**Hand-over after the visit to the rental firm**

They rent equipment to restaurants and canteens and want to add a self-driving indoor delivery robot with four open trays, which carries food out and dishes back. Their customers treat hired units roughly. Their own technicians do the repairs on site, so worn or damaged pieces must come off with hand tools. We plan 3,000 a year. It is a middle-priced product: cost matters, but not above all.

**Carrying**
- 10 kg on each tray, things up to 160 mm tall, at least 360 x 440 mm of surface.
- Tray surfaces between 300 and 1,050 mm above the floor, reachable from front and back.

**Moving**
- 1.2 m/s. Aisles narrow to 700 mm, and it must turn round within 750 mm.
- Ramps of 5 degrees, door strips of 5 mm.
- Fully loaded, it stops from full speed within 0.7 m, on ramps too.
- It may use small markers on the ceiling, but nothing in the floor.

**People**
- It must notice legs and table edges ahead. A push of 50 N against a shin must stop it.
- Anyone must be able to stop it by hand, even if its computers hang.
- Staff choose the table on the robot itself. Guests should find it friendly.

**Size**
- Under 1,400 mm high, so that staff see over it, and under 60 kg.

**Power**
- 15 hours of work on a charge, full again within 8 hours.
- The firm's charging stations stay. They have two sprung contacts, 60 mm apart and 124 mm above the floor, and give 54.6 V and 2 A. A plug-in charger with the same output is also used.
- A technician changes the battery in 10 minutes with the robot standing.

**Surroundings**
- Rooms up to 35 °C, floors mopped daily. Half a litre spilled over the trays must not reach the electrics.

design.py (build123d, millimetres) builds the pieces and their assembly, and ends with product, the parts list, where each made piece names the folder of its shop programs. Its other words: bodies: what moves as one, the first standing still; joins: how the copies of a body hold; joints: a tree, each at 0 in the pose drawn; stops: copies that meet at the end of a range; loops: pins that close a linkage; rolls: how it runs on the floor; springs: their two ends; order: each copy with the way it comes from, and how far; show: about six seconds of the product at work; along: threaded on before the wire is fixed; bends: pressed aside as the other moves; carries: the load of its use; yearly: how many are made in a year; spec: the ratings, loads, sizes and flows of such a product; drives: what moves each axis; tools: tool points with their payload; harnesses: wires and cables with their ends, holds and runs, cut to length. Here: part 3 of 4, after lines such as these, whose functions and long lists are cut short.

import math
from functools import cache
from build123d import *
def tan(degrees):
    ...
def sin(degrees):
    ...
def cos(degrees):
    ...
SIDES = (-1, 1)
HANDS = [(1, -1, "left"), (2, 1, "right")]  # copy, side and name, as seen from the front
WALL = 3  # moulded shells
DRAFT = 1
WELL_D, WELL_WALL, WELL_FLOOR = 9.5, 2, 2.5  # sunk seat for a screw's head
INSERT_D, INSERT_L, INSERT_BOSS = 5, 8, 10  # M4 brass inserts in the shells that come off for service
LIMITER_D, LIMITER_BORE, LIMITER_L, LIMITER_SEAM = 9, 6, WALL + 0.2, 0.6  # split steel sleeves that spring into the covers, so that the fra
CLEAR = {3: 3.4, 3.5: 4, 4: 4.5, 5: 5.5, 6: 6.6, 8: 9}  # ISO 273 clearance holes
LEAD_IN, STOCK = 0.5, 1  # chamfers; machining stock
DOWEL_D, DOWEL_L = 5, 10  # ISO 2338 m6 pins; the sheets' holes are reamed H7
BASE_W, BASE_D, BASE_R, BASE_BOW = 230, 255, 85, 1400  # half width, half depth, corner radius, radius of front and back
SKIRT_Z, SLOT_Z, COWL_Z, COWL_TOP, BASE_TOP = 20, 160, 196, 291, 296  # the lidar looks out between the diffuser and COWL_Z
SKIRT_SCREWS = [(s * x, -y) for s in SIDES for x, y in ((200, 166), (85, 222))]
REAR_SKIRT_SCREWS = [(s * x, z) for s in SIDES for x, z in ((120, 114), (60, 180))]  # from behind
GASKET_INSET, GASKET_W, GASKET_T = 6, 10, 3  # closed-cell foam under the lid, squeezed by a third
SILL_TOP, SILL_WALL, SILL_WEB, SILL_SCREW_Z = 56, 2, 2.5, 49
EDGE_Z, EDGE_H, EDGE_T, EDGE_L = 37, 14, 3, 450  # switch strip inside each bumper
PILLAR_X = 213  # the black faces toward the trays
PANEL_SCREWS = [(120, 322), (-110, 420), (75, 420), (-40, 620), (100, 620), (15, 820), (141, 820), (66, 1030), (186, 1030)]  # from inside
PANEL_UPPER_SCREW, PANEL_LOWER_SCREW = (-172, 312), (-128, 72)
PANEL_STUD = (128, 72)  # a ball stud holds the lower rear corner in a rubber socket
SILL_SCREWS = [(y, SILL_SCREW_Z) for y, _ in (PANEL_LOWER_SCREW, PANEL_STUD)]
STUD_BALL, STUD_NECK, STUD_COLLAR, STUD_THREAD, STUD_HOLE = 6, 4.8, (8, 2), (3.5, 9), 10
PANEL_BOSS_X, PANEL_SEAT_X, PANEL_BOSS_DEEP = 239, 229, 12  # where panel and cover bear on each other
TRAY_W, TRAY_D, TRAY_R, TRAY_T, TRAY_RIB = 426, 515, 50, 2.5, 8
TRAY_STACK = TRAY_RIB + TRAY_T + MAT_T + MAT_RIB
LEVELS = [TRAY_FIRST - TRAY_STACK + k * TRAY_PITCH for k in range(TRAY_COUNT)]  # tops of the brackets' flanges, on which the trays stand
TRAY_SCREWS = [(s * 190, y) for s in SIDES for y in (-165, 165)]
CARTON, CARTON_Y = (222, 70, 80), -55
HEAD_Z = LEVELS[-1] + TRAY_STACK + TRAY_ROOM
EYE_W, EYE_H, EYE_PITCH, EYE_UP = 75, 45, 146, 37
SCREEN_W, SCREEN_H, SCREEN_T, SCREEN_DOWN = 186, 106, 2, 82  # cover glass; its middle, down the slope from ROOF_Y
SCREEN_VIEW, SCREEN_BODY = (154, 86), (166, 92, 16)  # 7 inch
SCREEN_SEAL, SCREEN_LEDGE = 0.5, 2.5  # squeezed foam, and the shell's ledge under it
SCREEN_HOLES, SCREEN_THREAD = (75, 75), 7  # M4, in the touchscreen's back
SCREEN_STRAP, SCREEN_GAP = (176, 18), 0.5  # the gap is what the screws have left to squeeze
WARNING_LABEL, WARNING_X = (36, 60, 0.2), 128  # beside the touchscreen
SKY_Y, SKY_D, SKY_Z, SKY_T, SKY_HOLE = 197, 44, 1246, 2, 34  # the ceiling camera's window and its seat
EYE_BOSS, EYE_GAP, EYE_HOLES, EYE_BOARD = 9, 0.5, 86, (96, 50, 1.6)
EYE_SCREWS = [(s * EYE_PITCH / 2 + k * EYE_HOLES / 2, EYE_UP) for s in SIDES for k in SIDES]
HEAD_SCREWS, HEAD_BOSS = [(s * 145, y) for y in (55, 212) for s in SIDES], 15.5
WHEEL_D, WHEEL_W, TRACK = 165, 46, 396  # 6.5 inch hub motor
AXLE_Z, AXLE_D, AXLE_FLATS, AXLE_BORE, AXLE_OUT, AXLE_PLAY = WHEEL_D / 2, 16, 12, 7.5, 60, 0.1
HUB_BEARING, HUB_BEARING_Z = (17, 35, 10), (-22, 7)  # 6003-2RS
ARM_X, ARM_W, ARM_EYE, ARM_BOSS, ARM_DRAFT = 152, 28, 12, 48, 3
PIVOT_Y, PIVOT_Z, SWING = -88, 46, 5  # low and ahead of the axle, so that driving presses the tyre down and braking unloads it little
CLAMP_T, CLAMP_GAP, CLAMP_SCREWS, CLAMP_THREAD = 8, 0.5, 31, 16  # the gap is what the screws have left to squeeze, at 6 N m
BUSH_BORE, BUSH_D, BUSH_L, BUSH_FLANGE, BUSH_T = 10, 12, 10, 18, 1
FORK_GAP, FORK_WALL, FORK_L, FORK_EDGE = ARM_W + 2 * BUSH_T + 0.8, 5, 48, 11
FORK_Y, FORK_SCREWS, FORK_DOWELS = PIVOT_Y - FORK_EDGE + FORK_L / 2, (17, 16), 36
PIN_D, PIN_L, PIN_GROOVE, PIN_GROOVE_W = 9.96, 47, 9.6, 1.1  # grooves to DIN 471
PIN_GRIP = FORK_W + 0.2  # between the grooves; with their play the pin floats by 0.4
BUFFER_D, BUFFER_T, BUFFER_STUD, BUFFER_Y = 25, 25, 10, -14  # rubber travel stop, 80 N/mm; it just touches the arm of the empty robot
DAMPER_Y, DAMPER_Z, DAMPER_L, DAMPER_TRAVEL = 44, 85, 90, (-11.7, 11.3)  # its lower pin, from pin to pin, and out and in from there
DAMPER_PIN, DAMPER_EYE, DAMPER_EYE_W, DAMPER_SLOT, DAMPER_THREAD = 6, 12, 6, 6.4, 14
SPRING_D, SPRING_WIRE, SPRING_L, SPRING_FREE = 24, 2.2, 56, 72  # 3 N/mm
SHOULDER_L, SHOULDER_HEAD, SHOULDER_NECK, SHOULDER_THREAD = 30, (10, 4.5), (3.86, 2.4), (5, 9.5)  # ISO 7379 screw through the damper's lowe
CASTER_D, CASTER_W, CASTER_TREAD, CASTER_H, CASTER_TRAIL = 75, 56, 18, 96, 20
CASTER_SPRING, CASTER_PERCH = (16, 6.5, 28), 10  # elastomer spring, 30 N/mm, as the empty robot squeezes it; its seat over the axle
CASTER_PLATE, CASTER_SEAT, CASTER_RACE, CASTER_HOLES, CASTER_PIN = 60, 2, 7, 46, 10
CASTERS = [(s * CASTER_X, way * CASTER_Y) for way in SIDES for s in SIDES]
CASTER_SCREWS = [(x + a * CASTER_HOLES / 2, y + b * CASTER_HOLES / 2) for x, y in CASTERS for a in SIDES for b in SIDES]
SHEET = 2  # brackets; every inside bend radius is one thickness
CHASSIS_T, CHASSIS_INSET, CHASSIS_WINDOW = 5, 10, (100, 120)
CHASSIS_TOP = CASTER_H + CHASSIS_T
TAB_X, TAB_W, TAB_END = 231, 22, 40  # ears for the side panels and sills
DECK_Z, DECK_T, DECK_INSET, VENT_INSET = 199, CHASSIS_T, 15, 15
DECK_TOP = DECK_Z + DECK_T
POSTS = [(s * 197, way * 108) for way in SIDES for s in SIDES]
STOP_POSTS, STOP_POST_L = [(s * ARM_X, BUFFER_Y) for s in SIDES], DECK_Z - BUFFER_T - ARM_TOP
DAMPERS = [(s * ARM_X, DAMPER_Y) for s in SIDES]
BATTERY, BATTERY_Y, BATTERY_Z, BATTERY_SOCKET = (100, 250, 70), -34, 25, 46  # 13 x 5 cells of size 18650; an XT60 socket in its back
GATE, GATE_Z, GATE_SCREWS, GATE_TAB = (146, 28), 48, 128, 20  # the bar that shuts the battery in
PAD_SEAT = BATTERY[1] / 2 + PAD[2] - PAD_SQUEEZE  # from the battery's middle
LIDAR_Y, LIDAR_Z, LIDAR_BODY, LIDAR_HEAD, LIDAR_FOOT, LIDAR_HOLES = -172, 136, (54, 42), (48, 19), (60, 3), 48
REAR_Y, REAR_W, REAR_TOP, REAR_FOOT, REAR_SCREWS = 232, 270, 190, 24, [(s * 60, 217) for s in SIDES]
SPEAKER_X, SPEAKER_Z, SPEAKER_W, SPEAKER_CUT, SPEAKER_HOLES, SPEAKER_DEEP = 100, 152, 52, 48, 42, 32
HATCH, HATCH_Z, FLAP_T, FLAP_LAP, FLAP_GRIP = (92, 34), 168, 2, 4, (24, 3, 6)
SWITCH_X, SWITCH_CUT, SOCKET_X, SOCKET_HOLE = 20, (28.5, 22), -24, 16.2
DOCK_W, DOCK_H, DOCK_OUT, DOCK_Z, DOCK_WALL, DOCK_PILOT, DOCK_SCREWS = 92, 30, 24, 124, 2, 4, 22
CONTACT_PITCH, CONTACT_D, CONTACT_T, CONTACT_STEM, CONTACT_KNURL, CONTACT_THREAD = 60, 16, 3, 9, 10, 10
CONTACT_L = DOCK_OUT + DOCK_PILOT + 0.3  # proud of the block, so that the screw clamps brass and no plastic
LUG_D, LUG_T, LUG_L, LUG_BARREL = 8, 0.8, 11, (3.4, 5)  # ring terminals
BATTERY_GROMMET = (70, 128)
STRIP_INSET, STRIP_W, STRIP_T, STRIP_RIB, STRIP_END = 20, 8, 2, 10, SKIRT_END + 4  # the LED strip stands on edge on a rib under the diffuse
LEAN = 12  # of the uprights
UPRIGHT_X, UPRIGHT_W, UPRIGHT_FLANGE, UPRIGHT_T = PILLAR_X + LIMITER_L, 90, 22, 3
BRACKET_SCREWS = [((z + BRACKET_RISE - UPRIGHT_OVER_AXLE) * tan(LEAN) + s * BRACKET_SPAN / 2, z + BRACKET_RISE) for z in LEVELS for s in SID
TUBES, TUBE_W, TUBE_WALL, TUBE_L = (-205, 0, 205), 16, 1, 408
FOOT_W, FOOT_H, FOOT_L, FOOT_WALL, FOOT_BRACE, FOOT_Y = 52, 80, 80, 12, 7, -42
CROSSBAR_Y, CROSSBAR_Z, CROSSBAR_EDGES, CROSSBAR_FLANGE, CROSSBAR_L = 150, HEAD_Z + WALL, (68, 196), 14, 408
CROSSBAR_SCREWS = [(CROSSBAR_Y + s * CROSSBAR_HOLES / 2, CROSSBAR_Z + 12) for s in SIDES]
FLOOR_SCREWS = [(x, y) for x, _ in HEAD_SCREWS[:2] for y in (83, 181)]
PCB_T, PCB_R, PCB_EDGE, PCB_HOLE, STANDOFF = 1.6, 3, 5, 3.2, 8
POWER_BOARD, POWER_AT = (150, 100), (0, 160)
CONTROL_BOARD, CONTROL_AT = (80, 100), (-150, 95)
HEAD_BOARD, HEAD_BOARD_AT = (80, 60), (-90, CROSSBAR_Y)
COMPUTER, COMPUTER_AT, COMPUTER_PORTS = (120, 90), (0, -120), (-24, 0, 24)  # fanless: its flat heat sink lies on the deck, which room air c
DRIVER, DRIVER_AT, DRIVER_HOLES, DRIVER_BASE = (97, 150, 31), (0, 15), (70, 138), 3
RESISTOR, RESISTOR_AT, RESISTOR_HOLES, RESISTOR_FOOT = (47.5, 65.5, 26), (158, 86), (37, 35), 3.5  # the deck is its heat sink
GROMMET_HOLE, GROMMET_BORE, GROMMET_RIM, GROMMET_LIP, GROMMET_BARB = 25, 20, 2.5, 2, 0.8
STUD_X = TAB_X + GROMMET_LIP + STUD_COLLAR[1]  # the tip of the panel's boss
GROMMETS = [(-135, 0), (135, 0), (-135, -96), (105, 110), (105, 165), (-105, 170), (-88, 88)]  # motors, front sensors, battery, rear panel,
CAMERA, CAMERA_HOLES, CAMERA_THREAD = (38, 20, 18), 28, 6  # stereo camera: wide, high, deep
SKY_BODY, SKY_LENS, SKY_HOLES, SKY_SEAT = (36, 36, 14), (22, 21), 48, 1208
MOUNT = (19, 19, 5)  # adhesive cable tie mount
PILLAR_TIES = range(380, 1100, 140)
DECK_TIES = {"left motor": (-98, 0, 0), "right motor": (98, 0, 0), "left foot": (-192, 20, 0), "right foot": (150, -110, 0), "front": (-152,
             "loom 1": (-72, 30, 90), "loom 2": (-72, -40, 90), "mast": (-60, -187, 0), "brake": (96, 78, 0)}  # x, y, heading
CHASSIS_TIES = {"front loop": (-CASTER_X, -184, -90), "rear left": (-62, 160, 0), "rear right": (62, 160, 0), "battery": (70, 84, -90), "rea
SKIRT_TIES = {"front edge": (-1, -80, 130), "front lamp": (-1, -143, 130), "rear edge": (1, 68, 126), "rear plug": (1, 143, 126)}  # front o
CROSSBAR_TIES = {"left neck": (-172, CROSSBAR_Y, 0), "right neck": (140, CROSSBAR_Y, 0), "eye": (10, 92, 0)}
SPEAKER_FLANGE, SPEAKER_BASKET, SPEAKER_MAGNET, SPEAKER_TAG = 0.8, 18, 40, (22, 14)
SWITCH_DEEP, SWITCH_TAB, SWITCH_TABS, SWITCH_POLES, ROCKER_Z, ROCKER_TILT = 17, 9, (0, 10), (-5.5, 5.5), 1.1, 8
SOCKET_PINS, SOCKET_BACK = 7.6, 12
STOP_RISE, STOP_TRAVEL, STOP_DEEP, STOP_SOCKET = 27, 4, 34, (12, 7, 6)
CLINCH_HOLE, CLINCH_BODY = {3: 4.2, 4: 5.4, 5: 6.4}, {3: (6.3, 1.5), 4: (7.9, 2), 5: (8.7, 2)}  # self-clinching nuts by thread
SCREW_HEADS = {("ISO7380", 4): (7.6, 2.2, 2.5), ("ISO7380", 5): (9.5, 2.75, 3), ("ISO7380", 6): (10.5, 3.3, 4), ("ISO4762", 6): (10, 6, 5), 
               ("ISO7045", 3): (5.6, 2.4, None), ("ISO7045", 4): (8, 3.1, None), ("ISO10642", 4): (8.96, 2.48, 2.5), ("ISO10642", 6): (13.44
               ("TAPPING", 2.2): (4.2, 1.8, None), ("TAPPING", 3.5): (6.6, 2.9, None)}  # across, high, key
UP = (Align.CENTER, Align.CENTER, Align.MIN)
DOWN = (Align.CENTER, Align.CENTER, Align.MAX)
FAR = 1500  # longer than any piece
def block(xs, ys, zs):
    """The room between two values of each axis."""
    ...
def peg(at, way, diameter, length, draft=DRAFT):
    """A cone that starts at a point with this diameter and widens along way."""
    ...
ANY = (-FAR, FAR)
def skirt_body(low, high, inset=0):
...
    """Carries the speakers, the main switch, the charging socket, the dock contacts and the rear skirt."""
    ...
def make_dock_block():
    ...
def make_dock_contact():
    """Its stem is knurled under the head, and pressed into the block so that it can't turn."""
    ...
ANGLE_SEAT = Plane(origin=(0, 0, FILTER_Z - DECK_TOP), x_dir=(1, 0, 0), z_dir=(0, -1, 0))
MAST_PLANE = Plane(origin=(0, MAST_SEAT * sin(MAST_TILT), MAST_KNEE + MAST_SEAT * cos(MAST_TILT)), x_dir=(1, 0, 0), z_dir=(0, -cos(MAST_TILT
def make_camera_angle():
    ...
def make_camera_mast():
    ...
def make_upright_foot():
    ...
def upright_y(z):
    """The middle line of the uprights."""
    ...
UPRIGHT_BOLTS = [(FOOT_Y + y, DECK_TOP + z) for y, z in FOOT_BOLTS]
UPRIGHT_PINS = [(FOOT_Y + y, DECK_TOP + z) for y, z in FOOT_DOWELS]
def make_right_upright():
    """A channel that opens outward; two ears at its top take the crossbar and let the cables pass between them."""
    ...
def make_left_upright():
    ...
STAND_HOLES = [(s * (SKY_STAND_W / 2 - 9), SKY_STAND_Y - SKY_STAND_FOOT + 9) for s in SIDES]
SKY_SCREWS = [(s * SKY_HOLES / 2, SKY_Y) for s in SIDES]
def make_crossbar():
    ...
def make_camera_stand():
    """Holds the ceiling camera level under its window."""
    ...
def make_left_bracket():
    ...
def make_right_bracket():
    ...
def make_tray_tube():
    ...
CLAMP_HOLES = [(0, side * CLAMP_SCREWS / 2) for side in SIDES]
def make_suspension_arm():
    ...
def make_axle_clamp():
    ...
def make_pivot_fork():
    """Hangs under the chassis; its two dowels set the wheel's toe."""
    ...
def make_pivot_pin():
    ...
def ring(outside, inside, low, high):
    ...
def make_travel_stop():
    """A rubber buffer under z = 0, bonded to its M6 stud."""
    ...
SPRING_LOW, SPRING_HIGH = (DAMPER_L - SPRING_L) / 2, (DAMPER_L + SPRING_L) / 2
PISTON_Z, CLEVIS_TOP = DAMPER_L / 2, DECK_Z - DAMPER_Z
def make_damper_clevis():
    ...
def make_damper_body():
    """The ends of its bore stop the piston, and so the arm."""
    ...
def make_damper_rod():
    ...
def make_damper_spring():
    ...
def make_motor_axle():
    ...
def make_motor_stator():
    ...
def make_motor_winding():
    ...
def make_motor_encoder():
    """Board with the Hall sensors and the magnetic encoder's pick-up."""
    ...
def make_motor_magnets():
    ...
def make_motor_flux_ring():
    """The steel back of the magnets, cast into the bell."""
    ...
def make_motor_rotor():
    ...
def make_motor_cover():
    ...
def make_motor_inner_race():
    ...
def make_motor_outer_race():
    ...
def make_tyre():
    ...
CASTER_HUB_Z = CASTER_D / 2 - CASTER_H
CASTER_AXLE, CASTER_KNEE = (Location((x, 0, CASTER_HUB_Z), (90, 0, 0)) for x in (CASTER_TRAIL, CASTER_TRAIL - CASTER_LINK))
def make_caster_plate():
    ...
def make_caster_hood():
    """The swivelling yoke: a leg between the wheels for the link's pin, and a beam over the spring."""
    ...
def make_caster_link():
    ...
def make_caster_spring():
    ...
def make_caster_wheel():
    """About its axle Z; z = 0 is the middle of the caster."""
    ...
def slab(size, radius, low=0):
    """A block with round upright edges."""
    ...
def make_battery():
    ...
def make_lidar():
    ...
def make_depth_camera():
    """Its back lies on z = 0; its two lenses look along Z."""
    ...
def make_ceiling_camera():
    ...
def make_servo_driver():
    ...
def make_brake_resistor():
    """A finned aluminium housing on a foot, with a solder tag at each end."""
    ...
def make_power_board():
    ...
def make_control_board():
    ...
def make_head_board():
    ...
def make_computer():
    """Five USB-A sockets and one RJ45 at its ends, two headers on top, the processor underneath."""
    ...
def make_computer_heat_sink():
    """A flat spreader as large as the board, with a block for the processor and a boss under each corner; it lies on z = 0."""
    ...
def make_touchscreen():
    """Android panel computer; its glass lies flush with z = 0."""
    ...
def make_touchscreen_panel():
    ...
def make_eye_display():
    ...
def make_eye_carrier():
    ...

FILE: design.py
def make_light_strip():
    """It shines outward, and bends only across its thickness."""
    low = SLOT_Z + (STRIP_RIB - STRIP_W) / 2
    with BuildPart() as strip:
        add(skirt_body(low, low + STRIP_W, STRIP_INSET - STRIP_T))
        add(skirt_body(SLOT_Z, SLOT_Z + STRIP_RIB, STRIP_INSET), mode=Mode.SUBTRACT)
        add(block(ANY, (-FAR, -STRIP_END), ANY), mode=Mode.INTERSECT)
    return strip.part


def make_switch_strip():
    with BuildPart() as strip:
        add(edge_band(EDGE_L, EDGE_H, EDGE_T))
        add(skirt_body(0, SLOT_Z), mode=Mode.SUBTRACT)
    return strip.part


def make_speaker():
    """52 mm full-range speaker; the back of its flange lies on z = 0."""
    with BuildPart() as speaker:
        add(slab((SPEAKER_W, SPEAKER_W, SPEAKER_FLANGE), 5))
        Cone(SPEAKER_MAGNET / 2 - 2, SPEAKER_CUT / 2 - 0.6, SPEAKER_BASKET, align=DOWN)
        with Locations((0, 0, -SPEAKER_BASKET)):
            Cylinder(SPEAKER_MAGNET / 2, SPEAKER_DEEP - SPEAKER_BASKET, align=DOWN)
        add(block((0, SPEAKER_TAG[0]), (-7, 7), (-SPEAKER_TAG[1] - 1, 1 - SPEAKER_TAG[1])))  # tag strip
        with Locations((0, 0, SPEAKER_FLANGE)):
            Cone(8, SPEAKER_CUT / 2 - 2, 10, align=DOWN, mode=Mode.SUBTRACT)
        cut_holes(Plane.XY, SPEAKER_FLANGE, (CLEAR[3], grid(SPEAKER_HOLES, SPEAKER_HOLES)))
    return speaker.part


def make_main_switch():
    """31 x 25 rocker switch with two poles; its rim seats on z = 0."""
    with BuildPart() as housing:
        Box(31, 25, 2.2, align=UP)
        Box(SWITCH_CUT[0] - 0.3, SWITCH_CUT[1] - 0.3, SWITCH_DEEP, align=DOWN)
        with Locations((0, 0, -SHEET)):
            Box(SWITCH_CUT[0] + 1, 8, 2, align=DOWN)  # snap wings
        Box(25, 19, 12, mode=Mode.SUBTRACT)
        with Locations(*[(x, y, -SWITCH_DEEP) for x in SWITCH_TABS for y in SWITCH_POLES]):
            Box(0.8, 6.3, SWITCH_TAB, align=DOWN)
    return housing.part


def make_main_switch_rocker():
    with BuildPart() as rocker:
        with Locations((0, 0, ROCKER_Z)):
            Box(22, 18.6, 6.4, rotation=(0, -ROCKER_TILT, 0))
            Cylinder(1.5, 19, rotation=(90, 0, 0))
    return rocker.part


def make_charging_socket():
    """GX16 with two pins; its flange lies behind the panel, under z = 0."""
    with BuildPart() as socket:
        Cylinder(8, 11.5, align=UP)
        Cylinder(9.5, 2.5, align=DOWN)
        Cylinder(8, 7.5, align=DOWN)
        cut_holes(Plane.XY.offset(2), 10, (13.2, [(0, 0)]))
        with Locations(*[(side * SOCKET_PINS / 2, 0, -SOCKET_BACK) for side in SIDES]):
            Cylinder(1, 21, align=UP)
    return socket.part


def make_charging_socket_nut():
    with BuildPart() as nut:
        with BuildSketch(Plane.XY.offset(SHEET)):
            RegularPolygon(9, 6, major_radius=False)
            Circle(8, mode=Mode.SUBTRACT)
        extrude(amount=2)
    return nut.part


def make_stop_switch():
    """16 mm emergency stop with two contact blocks; its collar seats on z = 0."""
    with BuildPart() as body:
        add(ring(20, 13.4, 0, 5))
        Cylinder(8, 9.5, align=DOWN)
    return body.part


def make_stop_contacts():
    """Both contacts end in one latching JST PA socket."""
    with BuildPart() as contacts:
        add([slab((20, 20, 6), 2, -15.5), slab((17.3, 17.8, 12.5), 1, -28), slab(STOP_SOCKET, 0.5, -STOP_DEEP)])
    return contacts.part


def make_stop_nut():
    return ring(20, 16, -WALL - 4, -WALL)


def make_stop_button():
    with BuildPart() as head:
        with Locations((0, 0, STOP_RISE)):
            Cylinder(15, 14, align=DOWN)
        fillet(head.edges().sort_by(Axis.Z)[-1], 7)
        with Locations((0, 0, STOP_TRAVEL + 0.2)):
            Cylinder(6.55, 10, align=UP)
    return head.part


def make_grommet(hole=GROMMET_HOLE, bore=GROMMET_BORE):
    """Pushed from above into the deck or the chassis, which lies from z = 0 up."""
    with BuildPart() as grommet:
        with Locations((0, 0, DECK_T)):
            Cylinder(hole / 2 + GROMMET_RIM, GROMMET_LIP, align=UP)
        Cylinder(hole / 2, DECK_T, align=UP)
        Cone(hole / 2 - GROMMET_BARB, hole / 2 + GROMMET_BARB, 2 * GROMMET_LIP, align=DOWN)
        Hole(bore / 2)
        fillet(grommet.edges().group_by(Axis.Z)[-1], 1.2)
    return grommet.part


def make_stud_socket():
    return make_grommet(STUD_HOLE, STUD_NECK)


def make_panel_stud():
    """Its collar bears on z = 0, and its thread points down."""
    across, high = STUD_COLLAR
    ball = high + 3 * GROMMET_LIP + CHASSIS_T + math.sqrt(STUD_BALL ** 2 - STUD_NECK ** 2) / 2
    with BuildPart() as stud:
        with BuildSketch():
            RegularPolygon(across / 2, 6, major_radius=False)
        extrude(amount=high)
        Cylinder(STUD_NECK / 2, ball, align=UP)
        with Locations((0, 0, ball)):
            Sphere(STUD_BALL / 2)
        Cylinder(STUD_THREAD[0] / 2, STUD_THREAD[1], align=DOWN)
    return stud.part

def make_tie_mount():
    """The bundle runs along X, over the bridge."""
    with BuildPart() as mount:
        add(slab((*MOUNT[:2], 1.5), 2))
        Box(9, 5, MOUNT[2], align=UP)
        with Locations((0, 0, 1.5)):
            Box(5, 5, 2, align=UP, mode=Mode.SUBTRACT)
    return mount.part


# ---------------------------------------------------------------- standard parts

def make_bush():
    with BuildPart() as bush:
        add([ring(BUSH_FLANGE, BUSH_BORE, 0, BUSH_T), ring(BUSH_D, BUSH_BORE, BUSH_T - BUSH_L, 0)])
        chamfer(bush.edges().group_by(Axis.Z)[0].sort_by(SortBy.LENGTH)[-1], LEAD_IN)
    return bush.part


def make_circlip():
    """DIN 471 10 x 1"""
    with BuildPart() as clip:
        with BuildSketch():
            with Locations((0, 0.35)):
                Circle(6.25)
            with Locations(*[(side * 2.9, -6.2) for side in SIDES]):
                Circle(1.7)
                Circle(0.75, mode=Mode.SUBTRACT)
            Circle(PIN_GROOVE / 2, mode=Mode.SUBTRACT)
            Rectangle(2.3, 10, align=(Align.CENTER, Align.MAX), mode=Mode.SUBTRACT)
        extrude(amount=1)
    return clip.part


def make_dowel():
    with BuildPart() as dowel:
        Cylinder(DOWEL_D / 2, DOWEL_L, align=UP)
        chamfer(dowel.edges().filter_by(GeomType.CIRCLE), LEAD_IN)
    return dowel.part


def make_damper_pin():
    """ISO 7379 6 x 30; its shoulder ends on z = 0."""
    with BuildPart() as screw:
        Cylinder(DAMPER_PIN / 2, SHOULDER_L, align=UP)
        with Locations((0, 0, SHOULDER_L)):
            Cylinder(SHOULDER_HEAD[0] / 2, SHOULDER_HEAD[1], align=UP)
        Cylinder(SHOULDER_NECK[0] / 2, SHOULDER_NECK[1], align=DOWN)
        with Locations((0, 0, -SHOULDER_NECK[1])):
            Cylinder(SHOULDER_THREAD[0] / 2, SHOULDER_THREAD[1] - SHOULDER_NECK[1], align=DOWN)
        rims = screw.edges().filter_by(GeomType.CIRCLE).sort_by(Axis.Z)
        chamfer([rims[0], rims[-1]], LEAD_IN)
        with BuildSketch(Plane.XY.offset(SHOULDER_L + SHOULDER_HEAD[1])):
            RegularPolygon(1.5, 6, major_radius=False)
        extrude(amount=-2.4, mode=Mode.SUBTRACT)
    return screw.part


def make_damper_nut():
    """ISO 7040 M5"""
    with BuildPart() as nut:
        with BuildSketch():
            RegularPolygon(4, 6, major_radius=False)
        extrude(amount=4.7)
        Cylinder(3.6, 6.2, align=UP)
        Hole(SHOULDER_THREAD[0] / 2)
    return nut.part


def make_clinch_nut(thread):
    across, high = CLINCH_BODY[thread]
    with BuildPart() as nut:
        add([ring(across, thread, 0, high), ring(CLINCH_HOLE[thread], thread, -0.9, 0)])
    return nut.part


def make_insert():
    return ring(INSERT_D, 4, -INSERT_L, 0)


def make_limiter():
    """As fitted; free, it is 0.3 larger."""
    with BuildPart() as limiter:
        with BuildSketch():
            Circle(LIMITER_D / 2)
            Circle(LIMITER_BORE / 2, mode=Mode.SUBTRACT)
            with Locations((LIMITER_D / 2, 0)):
                Rectangle(LIMITER_D, LIMITER_SEAM, mode=Mode.SUBTRACT)
        extrude(amount=LIMITER_L)
    return limiter.part


def make_contact_washer():
    """ISO 7093 M4"""
    return ring(12, 4.3, 0, 1)


def make_contact_lug():
    """DIN 46234 4-1; its wire leaves along X."""
    with BuildPart() as lug:
        with BuildSketch():
            Circle(LUG_D / 2)
            Rectangle(LUG_L, LUG_BARREL[0] - 1, align=(Align.MIN, Align.CENTER))
            Circle(4.3 / 2, mode=Mode.SUBTRACT)
        extrude(amount=LUG_T)
        add(peg((LUG_L, 0, LUG_BARREL[0] / 2 + 0.1), (-1, 0, 0), *LUG_BARREL, 0))
    return lug.part


def make_standoff():
    with BuildPart() as standoff:
        with BuildSketch():
            RegularPolygon(2.75, 6, major_radius=False, rotation=30)
        extrude(amount=STANDOFF)
        Cylinder(1.5, 6, align=DOWN)
        cut_holes(Plane.XY.offset(STANDOFF - 6), 6, (3, [(0, 0)]))
    return standoff.part


def make_clinch_standoff():
    with BuildPart() as standoff:
        add([ring(5.5, 3, 0, STANDOFF), ring(CLINCH_HOLE[3], 3, -1.5, 0)])
    return standoff.part


@cache
def make_screw(standard):
    """A screw by its name, such as ISO7380 M5x8; the head bears on z = 0, or lies flush with it if countersunk."""
    kind, size = standard.split()
    thread, length = (float(number) for number in size.lstrip("M").split("x"))
    head, high, key = SCREW_HEADS[kind, thread]
    with BuildPart() as screw:
        if kind == "ISO10642":
            Cone(thread / 2, head / 2, high, align=DOWN)
        else:
            Cylinder(head / 2, high, align=UP)
            fillet(screw.edges().sort_by(Axis.Z)[-1], high * (0.1 if kind == "ISO4762" else 0.5 if key is None else 0.8))
        Cylinder(thread / 2, length, align=DOWN)
        chamfer(screw.edges().sort_by(Axis.Z)[0], thread * (0.35 if kind == "TAPPING" else 0.1))
        with BuildSketch(Plane.XY.offset(0 if kind == "ISO10642" else high)):
            if key:
                RegularPolygon(key / 2, 6, major_radius=False)
            else:
                Rectangle(head / 2, head / 8)
                Rectangle(head / 8, head / 2)
        extrude(amount=-0.55 * high, mode=Mode.SUBTRACT)
    return screw.part


# ---------------------------------------------------------------- where the copies stand

def facing(point, way):
    return Plane(origin=point, z_dir=way).location


def on_top(points, z):
    return [Pos(x, y, z) for x, y in points]


def beneath(points, z):
    return [facing((x, y, z), (0, 0, -1)) for x, y in points]


def on_both_sides(x, points, out):
    """Places at -x and +x whose Z points outward (1) or inward (-1)."""
    return [facing((side * x, y, z), (side * out, 0, 0)) for side in SIDES for y, z in points]


def at_back(x, z, out=0):
    """A place on the rear panel's outer face."""
    return Plane(origin=(x, REAR_Y + out, z), x_dir=(-1, 0, 0), z_dir=(0, 1, 0)).location


def inside_skirt(way, x, z):
    """A place on the inner face of the front (-1) or rear (1) skirt; its X is level."""
    radius = BASE_BOW - WALL - (z - SLOT_Z) * tan(DRAFT)
    out = math.sqrt(radius ** 2 - x ** 2)
    return Plane(origin=(x, way * (BASE_D - BASE_BOW + out), z), x_dir=(way * out, -x, 0), z_dir=(-x, -way * out, -radius * tan(DRAFT))).location


FLIP = Rot(180, 0, 0)
ABOUT = {-1: Rot(0, 0, 180), 1: Location()}  # turns a right-hand part to the left
MOTORS = [Plane(origin=(s * TRACK / 2, 0, AXLE_Z), x_dir=(0, s, 0), z_dir=(s, 0, 0)).location for s in SIDES]
RACES = [at * Pos(0, 0, z) for at in MOTORS for z in HUB_BEARING_Z]
PIVOTS = [(s * ARM_X, PIVOT_Y) for s in SIDES]
CASTER_PLACES = [Location((x, y, CASTER_H), (0, 0, 90)) for x, y in CASTERS]
PADS = [Plane((0, BATTERY_Y + way * PAD_SEAT, GATE_Z), (1, 0, 0), (0, -way, 0)).location for way in SIDES]
GATE_Y = BATTERY_Y + PAD_SEAT
BOARD_Z, CROSSBAR_TOP = DECK_TOP + STANDOFF, CROSSBAR_Z + SHEET
HEAD_STANDOFFS = board_holes(HEAD_BOARD, HEAD_BOARD_AT)
CAMERAS = [at * ANGLE_SEAT.location for at in SIDE_CAMERAS] + [MAST * MAST_PLANE.location]
EYES = [FACE.location * Pos(s * EYE_PITCH / 2, EYE_UP) for s in SIDES]
SPEAKERS = [at_back(s * SPEAKER_X, SPEAKER_Z) * ABOUT[s] for s in SIDES]
LUGS = [Plane((s * CONTACT_PITCH / 2, REAR_Y + DOCK_OUT - CONTACT_L - 1, DOCK_Z), (s, 0, 0), (0, -1, 0)).location for s in SIDES]
SWITCH, SOCKET = at_back(SWITCH_X, HATCH_Z), at_back(SOCKET_X, HATCH_Z, -SHEET)
TIES = {f"{hand} {k}": (f"{hand.title()} upright-1", Plane((s * (UPRIGHT_X + UPRIGHT_T), upright_y(z), z), (0, sin(LEAN), cos(LEAN)), (s, 0, 0)).location)
        for _, s, hand in HANDS for k, z in enumerate(PILLAR_TIES, 1)}
for base, level, spots in (("Deck-1", DECK_TOP, DECK_TIES), ("Chassis-1", CHASSIS_TOP, CHASSIS_TIES), ("Crossbar-1", CROSSBAR_TOP, CROSSBAR_TIES)):
    TIES |= {name: (base, Location((x, y, level), (0, 0, heading))) for name, (x, y, heading) in spots.items()}
TIES |= {name: ("Front skirt-1" if way < 0 else "Rear skirt-1", inside_skirt(way, x, z)) for name, (way, x, z) in SKIRT_TIES.items()}

AT = {
    "Post": on_top(POSTS, CHASSIS_TOP),
    "Battery pad": PADS,
    "Suspension arm": [Pos(s * ARM_X, 0) for s in SIDES],
    "Axle clamp": on_top([(s * ARM_X, 0) for s in SIDES], AXLE_Z - AXLE_FLATS / 2 - CLAMP_T),
    "Pivot fork": [Pos(s * ARM_X, FORK_Y, CASTER_H) for s in SIDES],
    "Fork dowel": on_top(FORK_PINS, CASTER_H - FORK_WALL),
    "Pivot pin": on_both_sides(ARM_X, [(PIVOT_Y, PIVOT_Z)], 1),
    "Bush": [facing((x + k * ARM_W / 2, y, PIVOT_Z), (k, 0, 0)) for x, y in PIVOTS for k in SIDES],
    "Circlip": [facing((x + k * (PIN_GRIP / 2 + 0.05), y, PIVOT_Z), (k, 0, 0)) for x, y in PIVOTS for k in SIDES],
    "Stop post": on_top(STOP_POSTS, DECK_Z - STOP_POST_L),
    "Travel stop": on_top(STOP_POSTS, DECK_Z - STOP_POST_L),
    **{name: on_top(DAMPERS, DAMPER_Z) for name in ("Damper clevis", "Damper body", "Damper rod")},
    "Damper spring": on_top(DAMPERS, DAMPER_Z + SPRING_LOW),
    **{name: on_both_sides(ARM_X + ARM_W / 2 - SHOULDER_L, [(DAMPER_Y, DAMPER_Z)], out) for name, out in (("Damper pin", 1), ("Damper nut", -1))},
    **{name: MOTORS for name in ("Motor axle", "Motor stator", "Motor winding", "Motor encoder", "Motor magnets", "Motor flux ring", "Motor rotor", "Motor cover", "Tyre")},
    "Motor inner race": RACES,
    "Motor outer race": RACES,
    "Caster plate": CASTER_PLACES,
    "Caster hood": CASTER_PLACES,
    "Caster link": CASTER_PLACES,
    "Caster spring": [at * Pos(CASTER_TRAIL, 0, CASTER_HUB_Z + CASTER_PERCH) for at in CASTER_PLACES],
    "Caster wheel": [at * CASTER_AXLE * turn for at in CASTER_PLACES for turn in (Location(), FLIP)],
    "Speaker": SPEAKERS,
    "Dock contact": [at_back(s * CONTACT_PITCH / 2, DOCK_Z, DOCK_OUT) for s in SIDES],
    "Contact washer": [at_back(s * CONTACT_PITCH / 2, DOCK_Z, DOCK_OUT - CONTACT_L) * FLIP for s in SIDES],
    "Contact lug": LUGS,
    "Grommet": on_top([BATTERY_GROMMET], CASTER_H) + on_top(GROMMETS, DECK_Z),
    "Standoff": on_top(DECK_STANDOFFS, DECK_TOP),
    "Clinch standoff": on_top(HEAD_STANDOFFS, CROSSBAR_TOP),
    "Camera angle": SIDE_CAMERAS,
    "Depth camera": CAMERAS,
    "Tie mount": [at for _, at in TIES.values()],
    "Bumper": [ABOUT[1], ABOUT[-1]],
    "Switch strip": [ABOUT[1], ABOUT[-1]],
    "Side sill": [Pos(s * TAB_X, 0) * ABOUT[s] for s in SIDES],
    "Upright foot": [Pos(s * UPRIGHT_X, FOOT_Y, DECK_TOP) * ABOUT[s] for s in SIDES],
    "Limiter": on_both_sides(PILLAR_X, BRACKET_SCREWS + CROSSBAR_SCREWS, 1),
    "Sole dowel": on_top(SOLE_PINS, DECK_Z + 1),
    "Upright dowel": on_both_sides(UPRIGHT_X + UPRIGHT_T + 1, UPRIGHT_PINS, -1),
    "Panel stud": on_both_sides(STUD_X, [PANEL_STUD], -1),
    "Stud socket": on_both_sides(TAB_X - CHASSIS_T, [PANEL_STUD], 1),
    "Insert": beneath(SKIRT_SCREWS, CHASSIS_TOP) + on_top(LID_HOLES, COWL_TOP),
    "Left bracket": [Pos(-PILLAR_X, 0, z) * ABOUT[-1] for z in LEVELS],
    "Right bracket": [Pos(PILLAR_X, 0, z) for z in LEVELS],
    "Tray tube": [Pos(0, y, z + TRAY_RIB / 2) for z in LEVELS for y in TUBES],
    "Tray": [Pos(0, 0, z) for z in LEVELS],
    "Mat": [Pos(0, 0, z + TRAY_RIB + TRAY_T) for z in LEVELS],
    "Eye display": EYES,
    "Eye carrier": EYES,
    "Screen strap": [ROOF.location * Pos(0, s * SCREEN_HOLES[1] / 2) for s in SIDES],
}

# Self-clinching nuts: the sheet that they are pressed into, thread, places
NUTS = [(f"{hand.title()} upright-1", 5, [facing((s * (UPRIGHT_X + UPRIGHT_T), y, z), (s, 0, 0)) for y, z in BRACKET_SCREWS]) for _, s, hand in HANDS]
NUTS += [("Crossbar-1", 5, [facing((s * (PILLAR_X - SHEET), y, z), (-s, 0, 0)) for y, z in CROSSBAR_SCREWS]) for s in SIDES]
NUTS += [("Lidar bracket-1", 5, on_top(BRIDGE_HOLES, CHASSIS_TOP + SHEET)),
         ("Lidar bracket-1", 3, beneath(grid(LIDAR_HOLES, LIDAR_HOLES, (0, LIDAR_Y)), LIDAR_Z - SHEET)),
         ("Rear panel-1", 5, on_top(REAR_SCREWS, CHASSIS_TOP + SHEET)),
         ("Rear panel-1", 3, [at_back(x, z, -SHEET) * FLIP for x, z in SPEAKER_SCREWS]),
         ("Rear panel-1", 4, [at_back(x, z, -SHEET) * FLIP for x, z in REAR_SKIRT_SCREWS]),
         ("Battery trough-1", 4, [facing((x, GATE_Y - SHEET, z), (0, -1, 0)) for x, z in GATE_HOLES]),
         ("Crossbar-1", 4, on_top(FLOOR_SCREWS, CROSSBAR_TOP)),
         ("Camera stand-1", 4, on_top(STAND_HOLES, CROSSBAR_TOP + SHEET)),
         ("Camera stand-1", 3, beneath(SKY_SCREWS, SKY_SEAT - SHEET))]
AT |= {f"Clinch nut M{size}": [at for _, thread, places in NUTS if thread == size for at in places] for size in CLINCH_HOLE}

# Machine screws come with a locking patch on their thread
SCREWS = {
    "Caster screw": ("ISO7380 M5x8", beneath(CASTER_SCREWS, CASTER_H - CASTER_SEAT)),
    "Fork screw": ("ISO7380 M5x10", beneath(FORK_HOLES, CASTER_H - FORK_WALL)),
    "Clamp screw": ("ISO4762 M6x20", beneath([(s * ARM_X, y) for s in SIDES for _, y in CLAMP_HOLES], AXLE_Z - AXLE_FLATS / 2 - CLAMP_T)),
    "Stop post screw": ("ISO7380 M6x16", on_top(STOP_POSTS, DECK_TOP)),
    "Clevis screw": ("ISO7380 M6x16", on_top(DAMPERS, DECK_TOP)),
    "Sill screw": ("ISO7380 M5x8", on_both_sides(TAB_X + SILL_WEB, SILL_SCREWS, 1)),
    "Post screw": ("ISO7380 M6x16", beneath(POSTS, CASTER_H) + on_top(POSTS, DECK_TOP)),
    "Trough screw": ("ISO7380 M5x8", beneath(TROUGH_HOLES, CASTER_H - SHEET)),
    "Gate screw": ("ISO7045 M4x8", [facing((x, GATE_Y + SHEET, z), (0, 1, 0)) for x, z in GATE_HOLES]),
    "Chassis screw": ("ISO7380 M5x10", beneath(BRIDGE_HOLES + REAR_SCREWS, CASTER_H)),
    "Lidar screw": ("ISO7045 M3x8", on_top(grid(LIDAR_HOLES, LIDAR_HOLES, (0, LIDAR_Y)), LIDAR_Z + LIDAR_FOOT[1])),
    "Speaker screw": ("ISO7045 M3x5", [at_back(x, z, SPEAKER_FLANGE) for x, z in SPEAKER_SCREWS]),
    "Dock screw": ("TAPPING 3.5x13", [at_back(s * DOCK_SCREWS / 2, DOCK_Z, -SHEET) * FLIP for s in SIDES]),
    "Contact screw": ("ISO7045 M4x8", [at * Pos(0, 0, LUG_T) for at in LUGS]),
    "Foot bolt": ("ISO4762 M8x16", beneath(SOLE_HOLES, DECK_Z)),
    "Upright bolt": ("ISO4762 M8x16", on_both_sides(UPRIGHT_X + UPRIGHT_T, UPRIGHT_BOLTS, 1)),
    "Board screw": ("ISO7045 M3x6", on_top(DECK_STANDOFFS, BOARD_Z + PCB_T) + on_top(HEAD_STANDOFFS, CROSSBAR_TOP + STANDOFF + PCB_T)),
    "Computer screw": ("ISO7045 M3x16", on_top(COMPUTER_HOLES, BOARD_Z + PCB_T)),
    "Driver screw": ("ISO7045 M4x8", on_top(grid(*DRIVER_HOLES, DRIVER_AT), DECK_TOP + DRIVER_BASE)),
    "Resistor screw": ("ISO7045 M4x8", on_top(grid(*RESISTOR_HOLES, RESISTOR_AT), DECK_TOP + RESISTOR_FOOT)),
    "Camera screw": ("ISO7045 M3x6", [at * Pos(s * CAMERA_HOLES / 2, 0, -SHEET) * FLIP for at in CAMERAS for s in SIDES]),
    "Angle screw": ("ISO7045 M3x6", on_top(ANGLE_HOLES, DECK_TOP + SHEET)),
    "Skirt screw": ("ISO7380 M4x12", beneath(SKIRT_SCREWS, CASTER_H)),
    "Rear skirt screw": ("ISO7045 M4x8", [at_back(x, z, WELL_FLOOR) for x, z in REAR_SKIRT_SCREWS]),
    "Cowl screw": ("ISO7045 M4x8", on_top(COWL_HOLES, DECK_TOP + WELL_FLOOR)),
    "Lid screw": ("ISO10642 M4x12", on_top(LID_HOLES, BASE_TOP)),
    "Crossbar screw": ("ISO7380 M5x12", on_both_sides(UPRIGHT_X + UPRIGHT_T, CROSSBAR_SCREWS, 1)),
    "Bracket screw": ("ISO7380 M5x12", on_both_sides(PILLAR_X - SHEET, BRACKET_SCREWS, -1)),
    "Cover screw": ("TAPPING 3.5x13", on_both_sides(PANEL_BOSS_X - WELL_FLOOR, PANEL_SCREWS, -1)),
    "Upper panel screw": ("TAPPING 3.5x13", on_both_sides(PANEL_SEAT_X + WELL_FLOOR, [PANEL_UPPER_SCREW], 1)),
    "Lower panel screw": ("ISO7045 M4x8", on_both_sides(TAB_X + WELL_FLOOR, [PANEL_LOWER_SCREW], 1)),
    "Tray screw": ("ISO7045 M4x6", [at for z in LEVELS for at in on_top(TRAY_SCREWS, z + WELL_FLOOR)]),
    "Floor screw": ("ISO7380 M4x8", beneath(FLOOR_SCREWS, HEAD_Z)),
    "Stand screw": ("ISO7380 M4x10", beneath(STAND_HOLES, HEAD_Z)),
    "Ceiling screw": ("ISO7045 M3x6", on_top(SKY_SCREWS, SKY_SEAT + SHEET)),
    "Eye screw": ("TAPPING 2.2x6.5", [FACE.location * Pos(x, y, -EYE_BOSS - PCB_T) * FLIP for x, y in EYE_SCREWS]),
    "Screen screw": ("ISO7045 M4x8", [ROOF.location * Pos(x, y, -SCREEN_T - SCREEN_BODY[2] - SCREEN_GAP - SHEET) * FLIP for x, y in grid(*SCREEN_HOLES)]),
    "Head screw": ("TAPPING 3.5x13", [facing((x, y, roof_z(y) - HEAD_BOSS - WELL_FLOOR), (0, 0, -1)) for x, y in HEAD_SCREWS]),
}
AT |= {name: places for name, (_, places) in SCREWS.items()}


def placed(name, piece=None):
    """All copies of a piece or of a screw."""
    piece = make_screw(SCREWS[name][0]) if piece is None else piece
    return [at * piece for at in AT[name]]


if __name__ == "__main__":
    assembly = Compound(children=[
        Pos(0, 0, CASTER_H) * make_chassis(),  # Chassis-1
        Pos(0, BATTERY_Y, CASTER_H - SHEET) * make_battery_trough(),  # Battery trough-1
        Pos(0, BATTERY_Y, BATTERY_Z) * make_battery(),  # Battery-1
        PADS[1] * FLIP * make_battery_gate(),  # Battery gate-1
        Pos(0, LIDAR_Y, CHASSIS_TOP) * make_lidar_bracket(),  # Lidar bracket-1
        Pos(0, LIDAR_Y, LIDAR_Z) * make_lidar(),  # Lidar-1
        Location() * make_rear_panel(),  # Rear panel-1
        at_back(0, DOCK_Z) * make_dock_block(),  # Dock block-1
        SWITCH * make_main_switch(),  # Main switch-1
        SWITCH * make_main_switch_rocker(),  # Main switch rocker-1
        SOCKET * make_charging_socket(),  # Charging socket-1
        SOCKET * make_charging_socket_nut(),  # Charging socket nut-1
        Pos(0, 0, DECK_Z) * make_deck(),  # Deck-1
        Pos(*POWER_AT, BOARD_Z) * make_power_board(),  # Power board-1
        Pos(*CONTROL_AT, BOARD_Z) * make_control_board(),  # Control board-1
        Pos(*COMPUTER_AT, BOARD_Z) * make_computer(),  # Computer-1
        Pos(*COMPUTER_AT, DECK_TOP) * make_computer_heat_sink(),  # Computer heat sink-1
        Pos(*DRIVER_AT, DECK_TOP) * make_servo_driver(),  # Servo driver-1
        Pos(*RESISTOR_AT, DECK_TOP) * make_brake_resistor(),  # Brake resistor-1
        MAST * make_camera_mast(),  # Camera mast-1
        Location() * make_front_skirt(),  # Front skirt-1
        Location() * make_rear_skirt(),  # Rear skirt-1
        Location() * make_light_strip(),  # Light strip-1
        Location() * make_light_diffuser(),  # Light diffuser-1
        Location() * make_hatch_flap(),  # Hatch flap-1
        Location() * make_front_cowl(),  # Front cowl-1
        Location() * make_rear_cowl(),  # Rear cowl-1
        Location() * make_shoulder_window(),  # Shoulder window-1
        Location() * make_left_filter(),  # Left filter-1
        Location() * make_right_filter(),  # Right filter-1
        Location() * make_base_lid(),  # Base lid-1
        Pos(0, 0, BASE_TOP - WALL - GASKET_T) * make_lid_gasket(),  # Lid gasket-1
        Location() * make_left_upright(),  # Left upright-1
        Location() * make_right_upright(),  # Right upright-1
        Location() * make_left_cover(),  # Left cover-1
        Location() * make_right_cover(),  # Right cover-1
        Location() * make_left_panel(),  # Left panel-1
        Location() * make_right_panel(),  # Right panel-1
        Location() * make_crossbar(),  # Crossbar-1
        Location() * make_head_floor(),  # Head floor-1
        Location() * make_camera_stand(),  # Camera stand-1
        Location() * make_head_shell(),  # Head shell-1
        Pos(*HEAD_BOARD_AT, CROSSBAR_TOP + STANDOFF) * make_head_board(),  # Head board-1
        Pos(0, SKY_Y, SKY_SEAT) * make_ceiling_camera(),  # Ceiling camera-1
        Pos(0, SKY_Y, SKY_Z) * make_ceiling_window(),  # Ceiling window-1
        FACE.location * make_face_window(),  # Face window-1
        FACE.location * make_face_mask(),  # Face mask-1
        ROOF.location * make_touchscreen(),  # Touchscreen-1
        ROOF.location * make_touchscreen_panel(),  # Touchscreen panel-1
        ROOF.location * Pos(0, 0, -SCREEN_T - SCREEN_SEAL) * make_screen_seal(),  # Screen seal-1
        ROOF.location * Pos(WARNING_X, 0) * make_warning_label(),  # Warning label-1
        NAPE.location * make_stop_switch(),  # Stop switch-1
        NAPE.location * make_stop_contacts(),  # Stop contacts-1
        NAPE.location * make_stop_nut(),  # Stop nut-1
        NAPE.location * make_stop_button(),  # Stop button-1
        Pos(0, CARTON_Y, LEVELS[-1] + TRAY_STACK) * make_carton(),  # Carton-1
        *placed("Clinch nut M3", make_clinch_nut(3)),  # Clinch nut M3
        *placed("Clinch nut M4", make_clinch_nut(4)),  # Clinch nut M4
        *placed("Clinch nut M5", make_clinch_nut(5)),  # Clinch nut M5
        *placed("Post", make_post()),  # Post
        *placed("Battery pad", make_battery_pad()),  # Battery pad
        *placed("Suspension arm", make_suspension_arm()),  # Suspension arm

        *placed("Axle clamp", make_axle_clamp()),  # Axle clamp
        *placed("Pivot fork", make_pivot_fork()),  # Pivot fork
        *placed("Pivot pin", make_pivot_pin()),  # Pivot pin
        *placed("Bush", make_bush()),  # Bush
        *placed("Circlip", make_circlip()),  # Circlip
        *placed("Fork dowel", make_dowel()),  # Fork dowel
        *placed("Stop post", make_stop_post()),  # Stop post
        *placed("Travel stop", make_travel_stop()),  # Travel stop
        *placed("Damper clevis", make_damper_clevis()),  # Damper clevis
        *placed("Damper body", make_damper_body()),  # Damper body
        *placed("Damper rod", make_damper_rod()),  # Damper rod
        *placed("Damper spring", make_damper_spring()),  # Damper spring
        *placed("Damper pin", make_damper_pin()),  # Damper pin
        *placed("Damper nut", make_damper_nut()),  # Damper nut
        *placed("Motor axle", make_motor_axle()),  # Motor axle
        *placed("Motor stator", make_motor_stator()),  # Motor stator
        *placed("Motor winding", make_motor_winding()),  # Motor winding
        *placed("Motor encoder", make_motor_encoder()),  # Motor encoder
        *placed("Motor magnets", make_motor_magnets()),  # Motor magnets
        *placed("Motor flux ring", make_motor_flux_ring()),  # Motor flux ring
        *placed("Motor rotor", make_motor_rotor()),  # Motor rotor
        *placed("Motor cover", make_motor_cover()),  # Motor cover
        *placed("Tyre", make_tyre()),  # Tyre
        *placed("Motor inner race", make_motor_inner_race()),  # Motor inner race
        *placed("Motor outer race", make_motor_outer_race()),  # Motor outer race
        *placed("Caster plate", make_caster_plate()),  # Caster plate
        *placed("Caster hood", make_caster_hood()),  # Caster hood
        *placed("Caster link", make_caster_link()),  # Caster link
        *placed("Caster spring", make_caster_spring()),  # Caster spring
        *placed("Caster wheel", make_caster_wheel()),  # Caster wheel
        *placed("Speaker", make_speaker()),  # Speaker
        *placed("Dock contact", make_dock_contact()),  # Dock contact
        *placed("Contact washer", make_contact_washer()),  # Contact washer
        *placed("Contact lug", make_contact_lug()),  # Contact lug
        *placed("Grommet", make_grommet()),  # Grommet
        *placed("Standoff", make_standoff()),  # Standoff
        *placed("Clinch standoff", make_clinch_standoff()),  # Clinch standoff
        *placed("Camera angle", make_camera_angle()),  # Camera angle
        *placed("Depth camera", make_depth_camera()),  # Depth camera
        *placed("Tie mount", make_tie_mount()),  # Tie mount
        *placed("Bumper", make_bumper()),  # Bumper
        *placed("Switch strip", make_switch_strip()),  # Switch strip
        *placed("Side sill", make_side_sill()),  # Side sill
        *placed("Upright foot", make_upright_foot()),  # Upright foot
        *placed("Sole dowel", make_dowel()),  # Sole dowel
        *placed("Upright dowel", make_dowel()),  # Upright dowel
        *placed("Panel stud", make_panel_stud()),  # Panel stud
        *placed("Stud socket", make_stud_socket()),  # Stud socket
        *placed("Limiter", make_limiter()),  # Limiter
        *placed("Insert", make_insert()),  # Insert
        *placed("Left bracket", make_left_bracket()),  # Left bracket
        *placed("Right bracket", make_right_bracket()),  # Right bracket
        *placed("Tray tube", make_tray_tube()),  # Tray tube
        *placed("Tray", make_tray()),  # Tray
        *placed("Mat", make_mat()),  # Mat
        *placed("Eye display", make_eye_display()),  # Eye display
        *placed("Eye carrier", make_eye_carrier()),  # Eye carrier
        *placed("Screen strap", make_screen_strap()),  # Screen strap
        *placed("Caster screw"),  # Caster screw
        *placed("Fork screw"),  # Fork screw
        *placed("Clamp screw"),  # Clamp screw
        *placed("Clevis screw"),  # Clevis screw
        *placed("Sill screw"),  # Sill screw
        *placed("Stop post screw"),  # Stop post screw
        *placed("Post screw"),  # Post screw
        *placed("Trough screw"),  # Trough screw
        *placed("Gate screw"),  # Gate screw
        *placed("Chassis screw"),  # Chassis screw
        *placed("Lidar screw"),  # Lidar screw
        *placed("Speaker screw"),  # Speaker screw
        *placed("Dock screw"),  # Dock screw
        *placed("Contact screw"),  # Contact screw
        *placed("Foot bolt"),  # Foot bolt
        *placed("Upright bolt"),  # Upright bolt
        *placed("Board screw"),  # Board screw
        *placed("Computer screw"),  # Computer screw
        *placed("Driver screw"),  # Driver screw
        *placed("Resistor screw"),  # Resistor screw
        *placed("Camera screw"),  # Camera screw
        *placed("Angle screw"),  # Angle screw
        *placed("Skirt screw"),  # Skirt screw
        *placed("Rear skirt screw"),  # Rear skirt screw
        *placed("Cowl screw"),  # Cowl screw
        *placed("Lid screw"),  # Lid screw
        *placed("Crossbar screw"),  # Crossbar screw
        *placed("Bracket screw"),  # Bracket screw
        *placed("Cover screw"),  # Cover screw
        *placed("Upper panel screw"),  # Upper panel screw
        *placed("Lower panel screw"),  # Lower panel screw
        *placed("Tray screw"),  # Tray screw
        *placed("Floor screw"),  # Floor screw
        *placed("Stand screw"),  # Stand screw
        *placed("Ceiling screw"),  # Ceiling screw
        *placed("Eye screw"),  # Eye screw
        *placed("Screen screw"),  # Screen screw
        *placed("Head screw"),  # Head screw
    ])


# ---------------------------------------------------------------- the product

def every(*names):
    """The names of all copies of these pieces."""
    return [f"{name}-{k + 1}" for name in names for k in range(len(AT.get(name, [0])))]


def share(n, of, *names):
    """The copies that belong to the nth of so many like groups."""
    return [copy for name in names for copy in every(name)[(n - 1) * len(AT[name]) // of:n * len(AT[name]) // of]]


def bought(name, material, finish, grams, **more):
    return {"bought": name, "material": material, "finish": finish, "grams": grams, **more}


def thread(male, diameter, pitch, z0, z1, x=0, y=0):
    return {"male": male, "d": diameter, "pitch": pitch, "from": [x, y, z0], "to": [x, y, z1]}


def put(copies, way, travel):
    return {"put": [copies] if isinstance(copies, str) else copies, "from": list(way), "travel": travel}


def z_of(place, way=1):
    return list(place.z_axis.direction * way)


ABOVE, BELOW, AHEAD, BEHIND = (0, 0, 1), (0, 0, -1), (0, -1, 0), (0, 1, 0)
FOUR = range(1, 5)
BLACK, GRAPHITE, POWDER = "#121214 plastic", "#23262e plastic", "black paint"

MADE = [
    ("ABS", "#e9ebe6 paint", ["Left panel", "Right panel"]),
    ("ABS", "#45474c paint", ["Head shell"]),
    ("ABS", BLACK, ["Left cover", "Right cover", "Head floor", "Face mask", "Base lid", "Tray"]),
    ("ABS", GRAPHITE, ["Front skirt", "Rear skirt", "Front cowl", "Rear cowl"]),
    ("ABS V0", BLACK, ["Dock block"]),
    ("PC", "clear", ["Face window"]),
    ("acrylic", "#1c1e24 plastic", ["Shoulder window", "Ceiling window"]),
    ("acrylic", "#b81418 plastic", ["Left filter", "Right filter"]),
    ("acrylic", "#2410f0 plastic", ["Light diffuser"]),
    ("silicone", "#86202f rubber", ["Mat"]),
    ("rubber EPDM", "black rubber", ["Hatch flap"]),
    ("foam", "black foam", ["Battery pad", "Bumper", "Lid gasket", "Screen seal"]),
    ("mild steel S235", POWDER, ["Chassis", "Deck", "Left upright", "Right upright", "Crossbar", "Left bracket", "Right bracket"]),
    ("structural steel S355", POWDER, ["Tray tube"]),
    ("steel DC01", POWDER, ["Battery trough", "Battery gate", "Rear panel", "Lidar bracket"]),
    ("steel DC01", "zinc steel", ["Camera angle", "Camera mast", "Camera stand", "Screen strap"]),
    ("structural steel S355", "zinc steel", ["Axle clamp"]),
    ("aluminium 6063-T6", POWDER, ["Side sill"]),
    ("aluminium 6061-T6", "aluminium", ["Suspension arm", "Pivot fork", "Upright foot", "Post", "Stop post"]),
    ("stainless steel 303", "stainless steel", ["Pivot pin"]),
    ("brass C360", "nickel", ["Dock contact"]),
    ("FR4", "green plastic", ["Power board", "Control board", "Head board"]),
]
MOTOR = "6.5 inch servo hub motor 48 V 200 W, 5 N m, N35H magnets, with encoder and Hall sensors"
CASTER = "shock-absorbing swivel caster with two 75 mm polyurethane-tyred wheels, 96 high, 75 kg, elastomer spring 30 N/mm"
DAMPER = f"coil-over oil damper with clevis, {DAMPER_L} between pins, stroke 23, 0.4 N s/mm; spring {SPRING_WIRE} x {SPRING_D} x {SPRING_FREE}, 3 N/mm"
NAVIGATOR = "Linux single-board computer 12 V 10 W, processor underneath, with flat heat sink (heat spreader) for chassis mounting"
TABLET = "7 inch 1024 x 600 Android touch panel computer 12 V 5 W with Wi-Fi, four M4 threads 75 x 75 in its back"
EYE = "3.2 inch SPI display module 3.3 V 0.3 W"
STOP = "latching mushroom stop switch M16, two break contacts on a 4-pin socket, 30 V 3 A"
ROCKER = "snap-in rocker switch, two poles, 60 V DC 16 A"
GX16 = "GX16 charging socket, 2 pins, 125 V 7 A"

PIECES = {name: {"folder": name.lower().replace(" ", "_"), "material": material, "finish": finish} for material, finish, names in MADE for name in names}
PIECES |= {name: {"bought": standard} for name, (standard, _) in SCREWS.items()}
for name in ("Lid screw", "Bracket screw", "Cover screw", "Rear skirt screw", "Floor screw", "Stand screw"):
    PIECES[name]["finish"] = "blackened steel"
PIECES |= {
    "Motor axle": bought(MOTOR, "steel", "steel", 95),
    "Motor stator": bought(MOTOR, "electrical steel", "steel", 700),
    "Motor winding": bought(MOTOR, "copper", "copper", 480),
    "Motor encoder": bought(MOTOR, "FR4", "green plastic", 10),
    "Motor magnets": bought(MOTOR, "NdFeB", "nickel", 160),
    "Motor flux ring": bought(MOTOR, "mild steel", "steel", 250),
    "Motor rotor": bought(MOTOR, "aluminium", "black paint", 530),
    "Motor cover": bought(MOTOR, "aluminium", "aluminium", 135),
    "Motor inner race": bought(MOTOR, "bearing steel", "steel", 16),
    "Motor outer race": bought(MOTOR, "bearing steel", "steel", 23),
    "Tyre": bought(MOTOR, "rubber", "black rubber", 460),
    "Caster plate": bought(CASTER, "zinc steel", "zinc steel", 116.1),
    "Caster hood": bought(CASTER, "aluminium", "black paint", 75),
    "Caster link": bought(CASTER, "zinc steel", "zinc steel", 65),
    "Caster spring": bought(CASTER, "polyurethane rubber", "black rubber", 6),
    "Caster wheel": bought(CASTER, "pa6 with polyurethane tread", "black plastic", 55),
    "Damper clevis": bought(DAMPER, "steel", "zinc steel", 35, threads=[thread(False, 6, 1, CLEVIS_TOP, CLEVIS_TOP - DAMPER_THREAD)]),
    "Damper body": bought(DAMPER, "aluminium", "black paint", 25),
    "Damper rod": bought(DAMPER, "steel", "chrome", 25),
    "Damper spring": bought(DAMPER, "spring steel", "blackened spring steel", 20),
    "Damper pin": bought("shoulder screw 6 x 30, M5, ISO 7379, 12.9", "steel", "blackened steel", 10.4, threads=[thread(True, 5, 0.8, -SHOULDER_NECK[1], -SHOULDER_THREAD[1])]),
    "Damper nut": {"bought": "ISO7040 M5"},
    "Brake resistor": bought("aluminium-housed wirewound resistor 1 ohm, rated 100 W", "aluminium", "aluminium", 115),
    "Battery": bought("lithium-ion battery pack 48 V 14.5 Ah, 13 x 5 cells of 2.9 Ah, with protection board and thermistor", "PVC", "#2a5db0 plastic", 3600),
    "Servo driver": bought("two-channel hub servo driver 48 V, 15 A rated, 30 A peak, CANopen", "aluminium", "black paint", 430),
    "Computer": bought(NAVIGATOR, "FR4", "green plastic", 95),
    "Computer heat sink": bought(NAVIGATOR, "aluminium", "aluminium", 102),
    "Lidar": bought("2D lidar 5 V 2 W with USB lead", "PC", "black plastic", 170),
    "Depth camera": bought("stereo depth camera module 5 V 1.5 W, 100 degrees, with USB lead", "aluminium", "black paint", 30,
                           threads=[thread(False, 3, 0.5, 0, CAMERA_THREAD, s * CAMERA_HOLES / 2) for s in SIDES]),
    "Ceiling camera": bought("infrared camera module 5 V 1.5 W, 120 degrees, with illuminator", "aluminium", "black paint", 45),
    "Touchscreen": bought(TABLET, "PC-ABS", "#05060c plastic", 320,
                          threads=[thread(False, 4, 0.7, -SCREEN_T - SCREEN_BODY[2], SCREEN_THREAD - SCREEN_T - SCREEN_BODY[2], x, y) for x, y in grid(*SCREEN_HOLES)]),
    "Warning label": bought("printed vinyl label 36 x 60 against leaning on the robot", "PVC", "yellow plastic", 0.6),
    "Touchscreen panel": bought(TABLET, "glass", "#cfe0fa plastic", 33),
    "Eye display": bought(EYE, "acrylic", "#0a8cff plastic", 28),
    "Eye carrier": bought(EYE, "FR4", "green plastic", 16),
    "Light strip": bought("flexible blue LED strip 12 V 2 W, 8 mm, with leads", "polyimide", "#4040ff plastic", 10),
    "Switch strip": bought("pressure-sensitive tape switch 14 x 3, 24 V 1 A, with 8k2 end resistor and leads", "PVC", "yellow plastic", 32),
    "Speaker": bought("2 inch loudspeaker 4 ohm 3 W", "zinc steel", "blackened steel", 106),
    "Main switch": bought(ROCKER, "pa66", "black plastic", 9.4),
    "Main switch rocker": bought(ROCKER, "pa66", "red plastic", 3.1),
    "Charging socket": bought(GX16, "zinc alloy, nickel plated", "nickel", 11.7, threads=[thread(True, 16, 1, 0, 11.5)]),
    "Charging socket nut": bought(GX16, "brass, nickel plated", "nickel", 1.4, threads=[thread(False, 16, 1, SHEET, SHEET + 2)]),
    "Stop switch": bought(STOP, "pa6", "yellow plastic", 5, threads=[thread(True, 16, 1, -9.5, -0.5)]),
    "Stop nut": bought(STOP, "pa6", "grey plastic", 1.5, threads=[thread(False, 16, 1, -WALL - 4, -WALL)]),
    "Stop contacts": bought(STOP, "pa6", "grey plastic", 5),
    "Stop button": bought(STOP, "pa6", "red plastic", 6),
    "Grommet": bought("push-in rubber grommet 25 x 20 for 5 mm sheet", "rubber", "black rubber", 3, flexible=True),
    "Stud socket": bought("push-in rubber socket for a 6 mm ball stud, for 5 mm sheet", "rubber", "black rubber", 1, flexible=True),
    "Panel stud": bought("ball stud 6 mm with thread-forming shank 3.5 x 9", "steel", "zinc steel", 4, threads=[thread(True, STUD_THREAD[0], -1.3, 0, -STUD_THREAD[1])]),
    "Travel stop": bought("rubber stop buffer 25 x 25 with M6 stud, 55 Shore A, 80 N/mm", "rubber", "black rubber", 22, threads=[thread(True, 6, 1, 0, BUFFER_STUD)]),
    **{name: {"bought": f"ISO2338 {DOWEL_D}x{DOWEL_L}"} for name in ("Fork dowel", "Sole dowel", "Upright dowel")},
    "Tie mount": bought("self-adhesive cable tie mount 19 x 19", "pa66", "white plastic", 0.8),
    "Bush": bought("flanged plain bush 10 x 12 x 10, flange 18, plastic", "filled pa6 with solid lubricant", "dark grey plastic", 0.71),
    "Circlip": bought("shaft circlip DIN 471 10 x 1, groove 9.6 x 1.1", "spring steel", "blackened spring steel", 0.43, flexible=True),
    "Standoff": bought("male-female hexagon standoff M3 x 8 + 6, 5.5 across flats, brass", "brass", "brass", 1.78,
                       threads=[thread(True, 3, 0.5, -0.75, -6), thread(False, 3, 0.5, STANDOFF, STANDOFF - 6)]),
    "Clinch standoff": bought("knurled press-in standoff M3 x 8", "steel", "zinc steel", 1.2, threads=[thread(False, 3, 0.5, STANDOFF, 0)]),
    "Contact washer": bought("large washer ISO 7093 M4", "brass", "brass", 0.8),
    "Contact lug": bought("crimp ring terminal DIN 46234 4-1", "copper", "tin", 0.6),
    **{f"Clinch nut M{size}": {"bought": f"CLINCH M{size}"} for size in CLINCH_HOLE},
    "Insert": {"bought": "INSERT M4x8"},
    "Limiter": bought("split spring compression limiter 9 x 6 x 3.2, 9.3 free", "spring steel", "zinc steel", 0.9),
    "Carton": bought("cardboard carton 222 x 70 x 80", "card", "#7d5c38 paint", 60, prop=True),
}

STATOR_PARTS = ("Motor axle", "Motor stator", "Motor winding", "Motor encoder", "Motor inner race")
ROTOR_PARTS = ("Motor rotor", "Motor flux ring", "Motor magnets", "Motor cover", "Motor outer race", "Tyre")
DAMPER_PARTS = ("Damper clevis", "Damper body", "Damper rod", "Damper spring")
CASTER_PARTS = ("Caster plate", "Caster hood", "Caster link", "Caster spring", "Caster wheel")
BODIES = {"frame": ["Chassis-1"], "stop button": ["Stop button-1"], "rocker": ["Main switch rocker-1"]}
JOINTS, STOPS, LOOPS, SPRINGS, DRIVES, JOINS = [], [], [], [], [], []
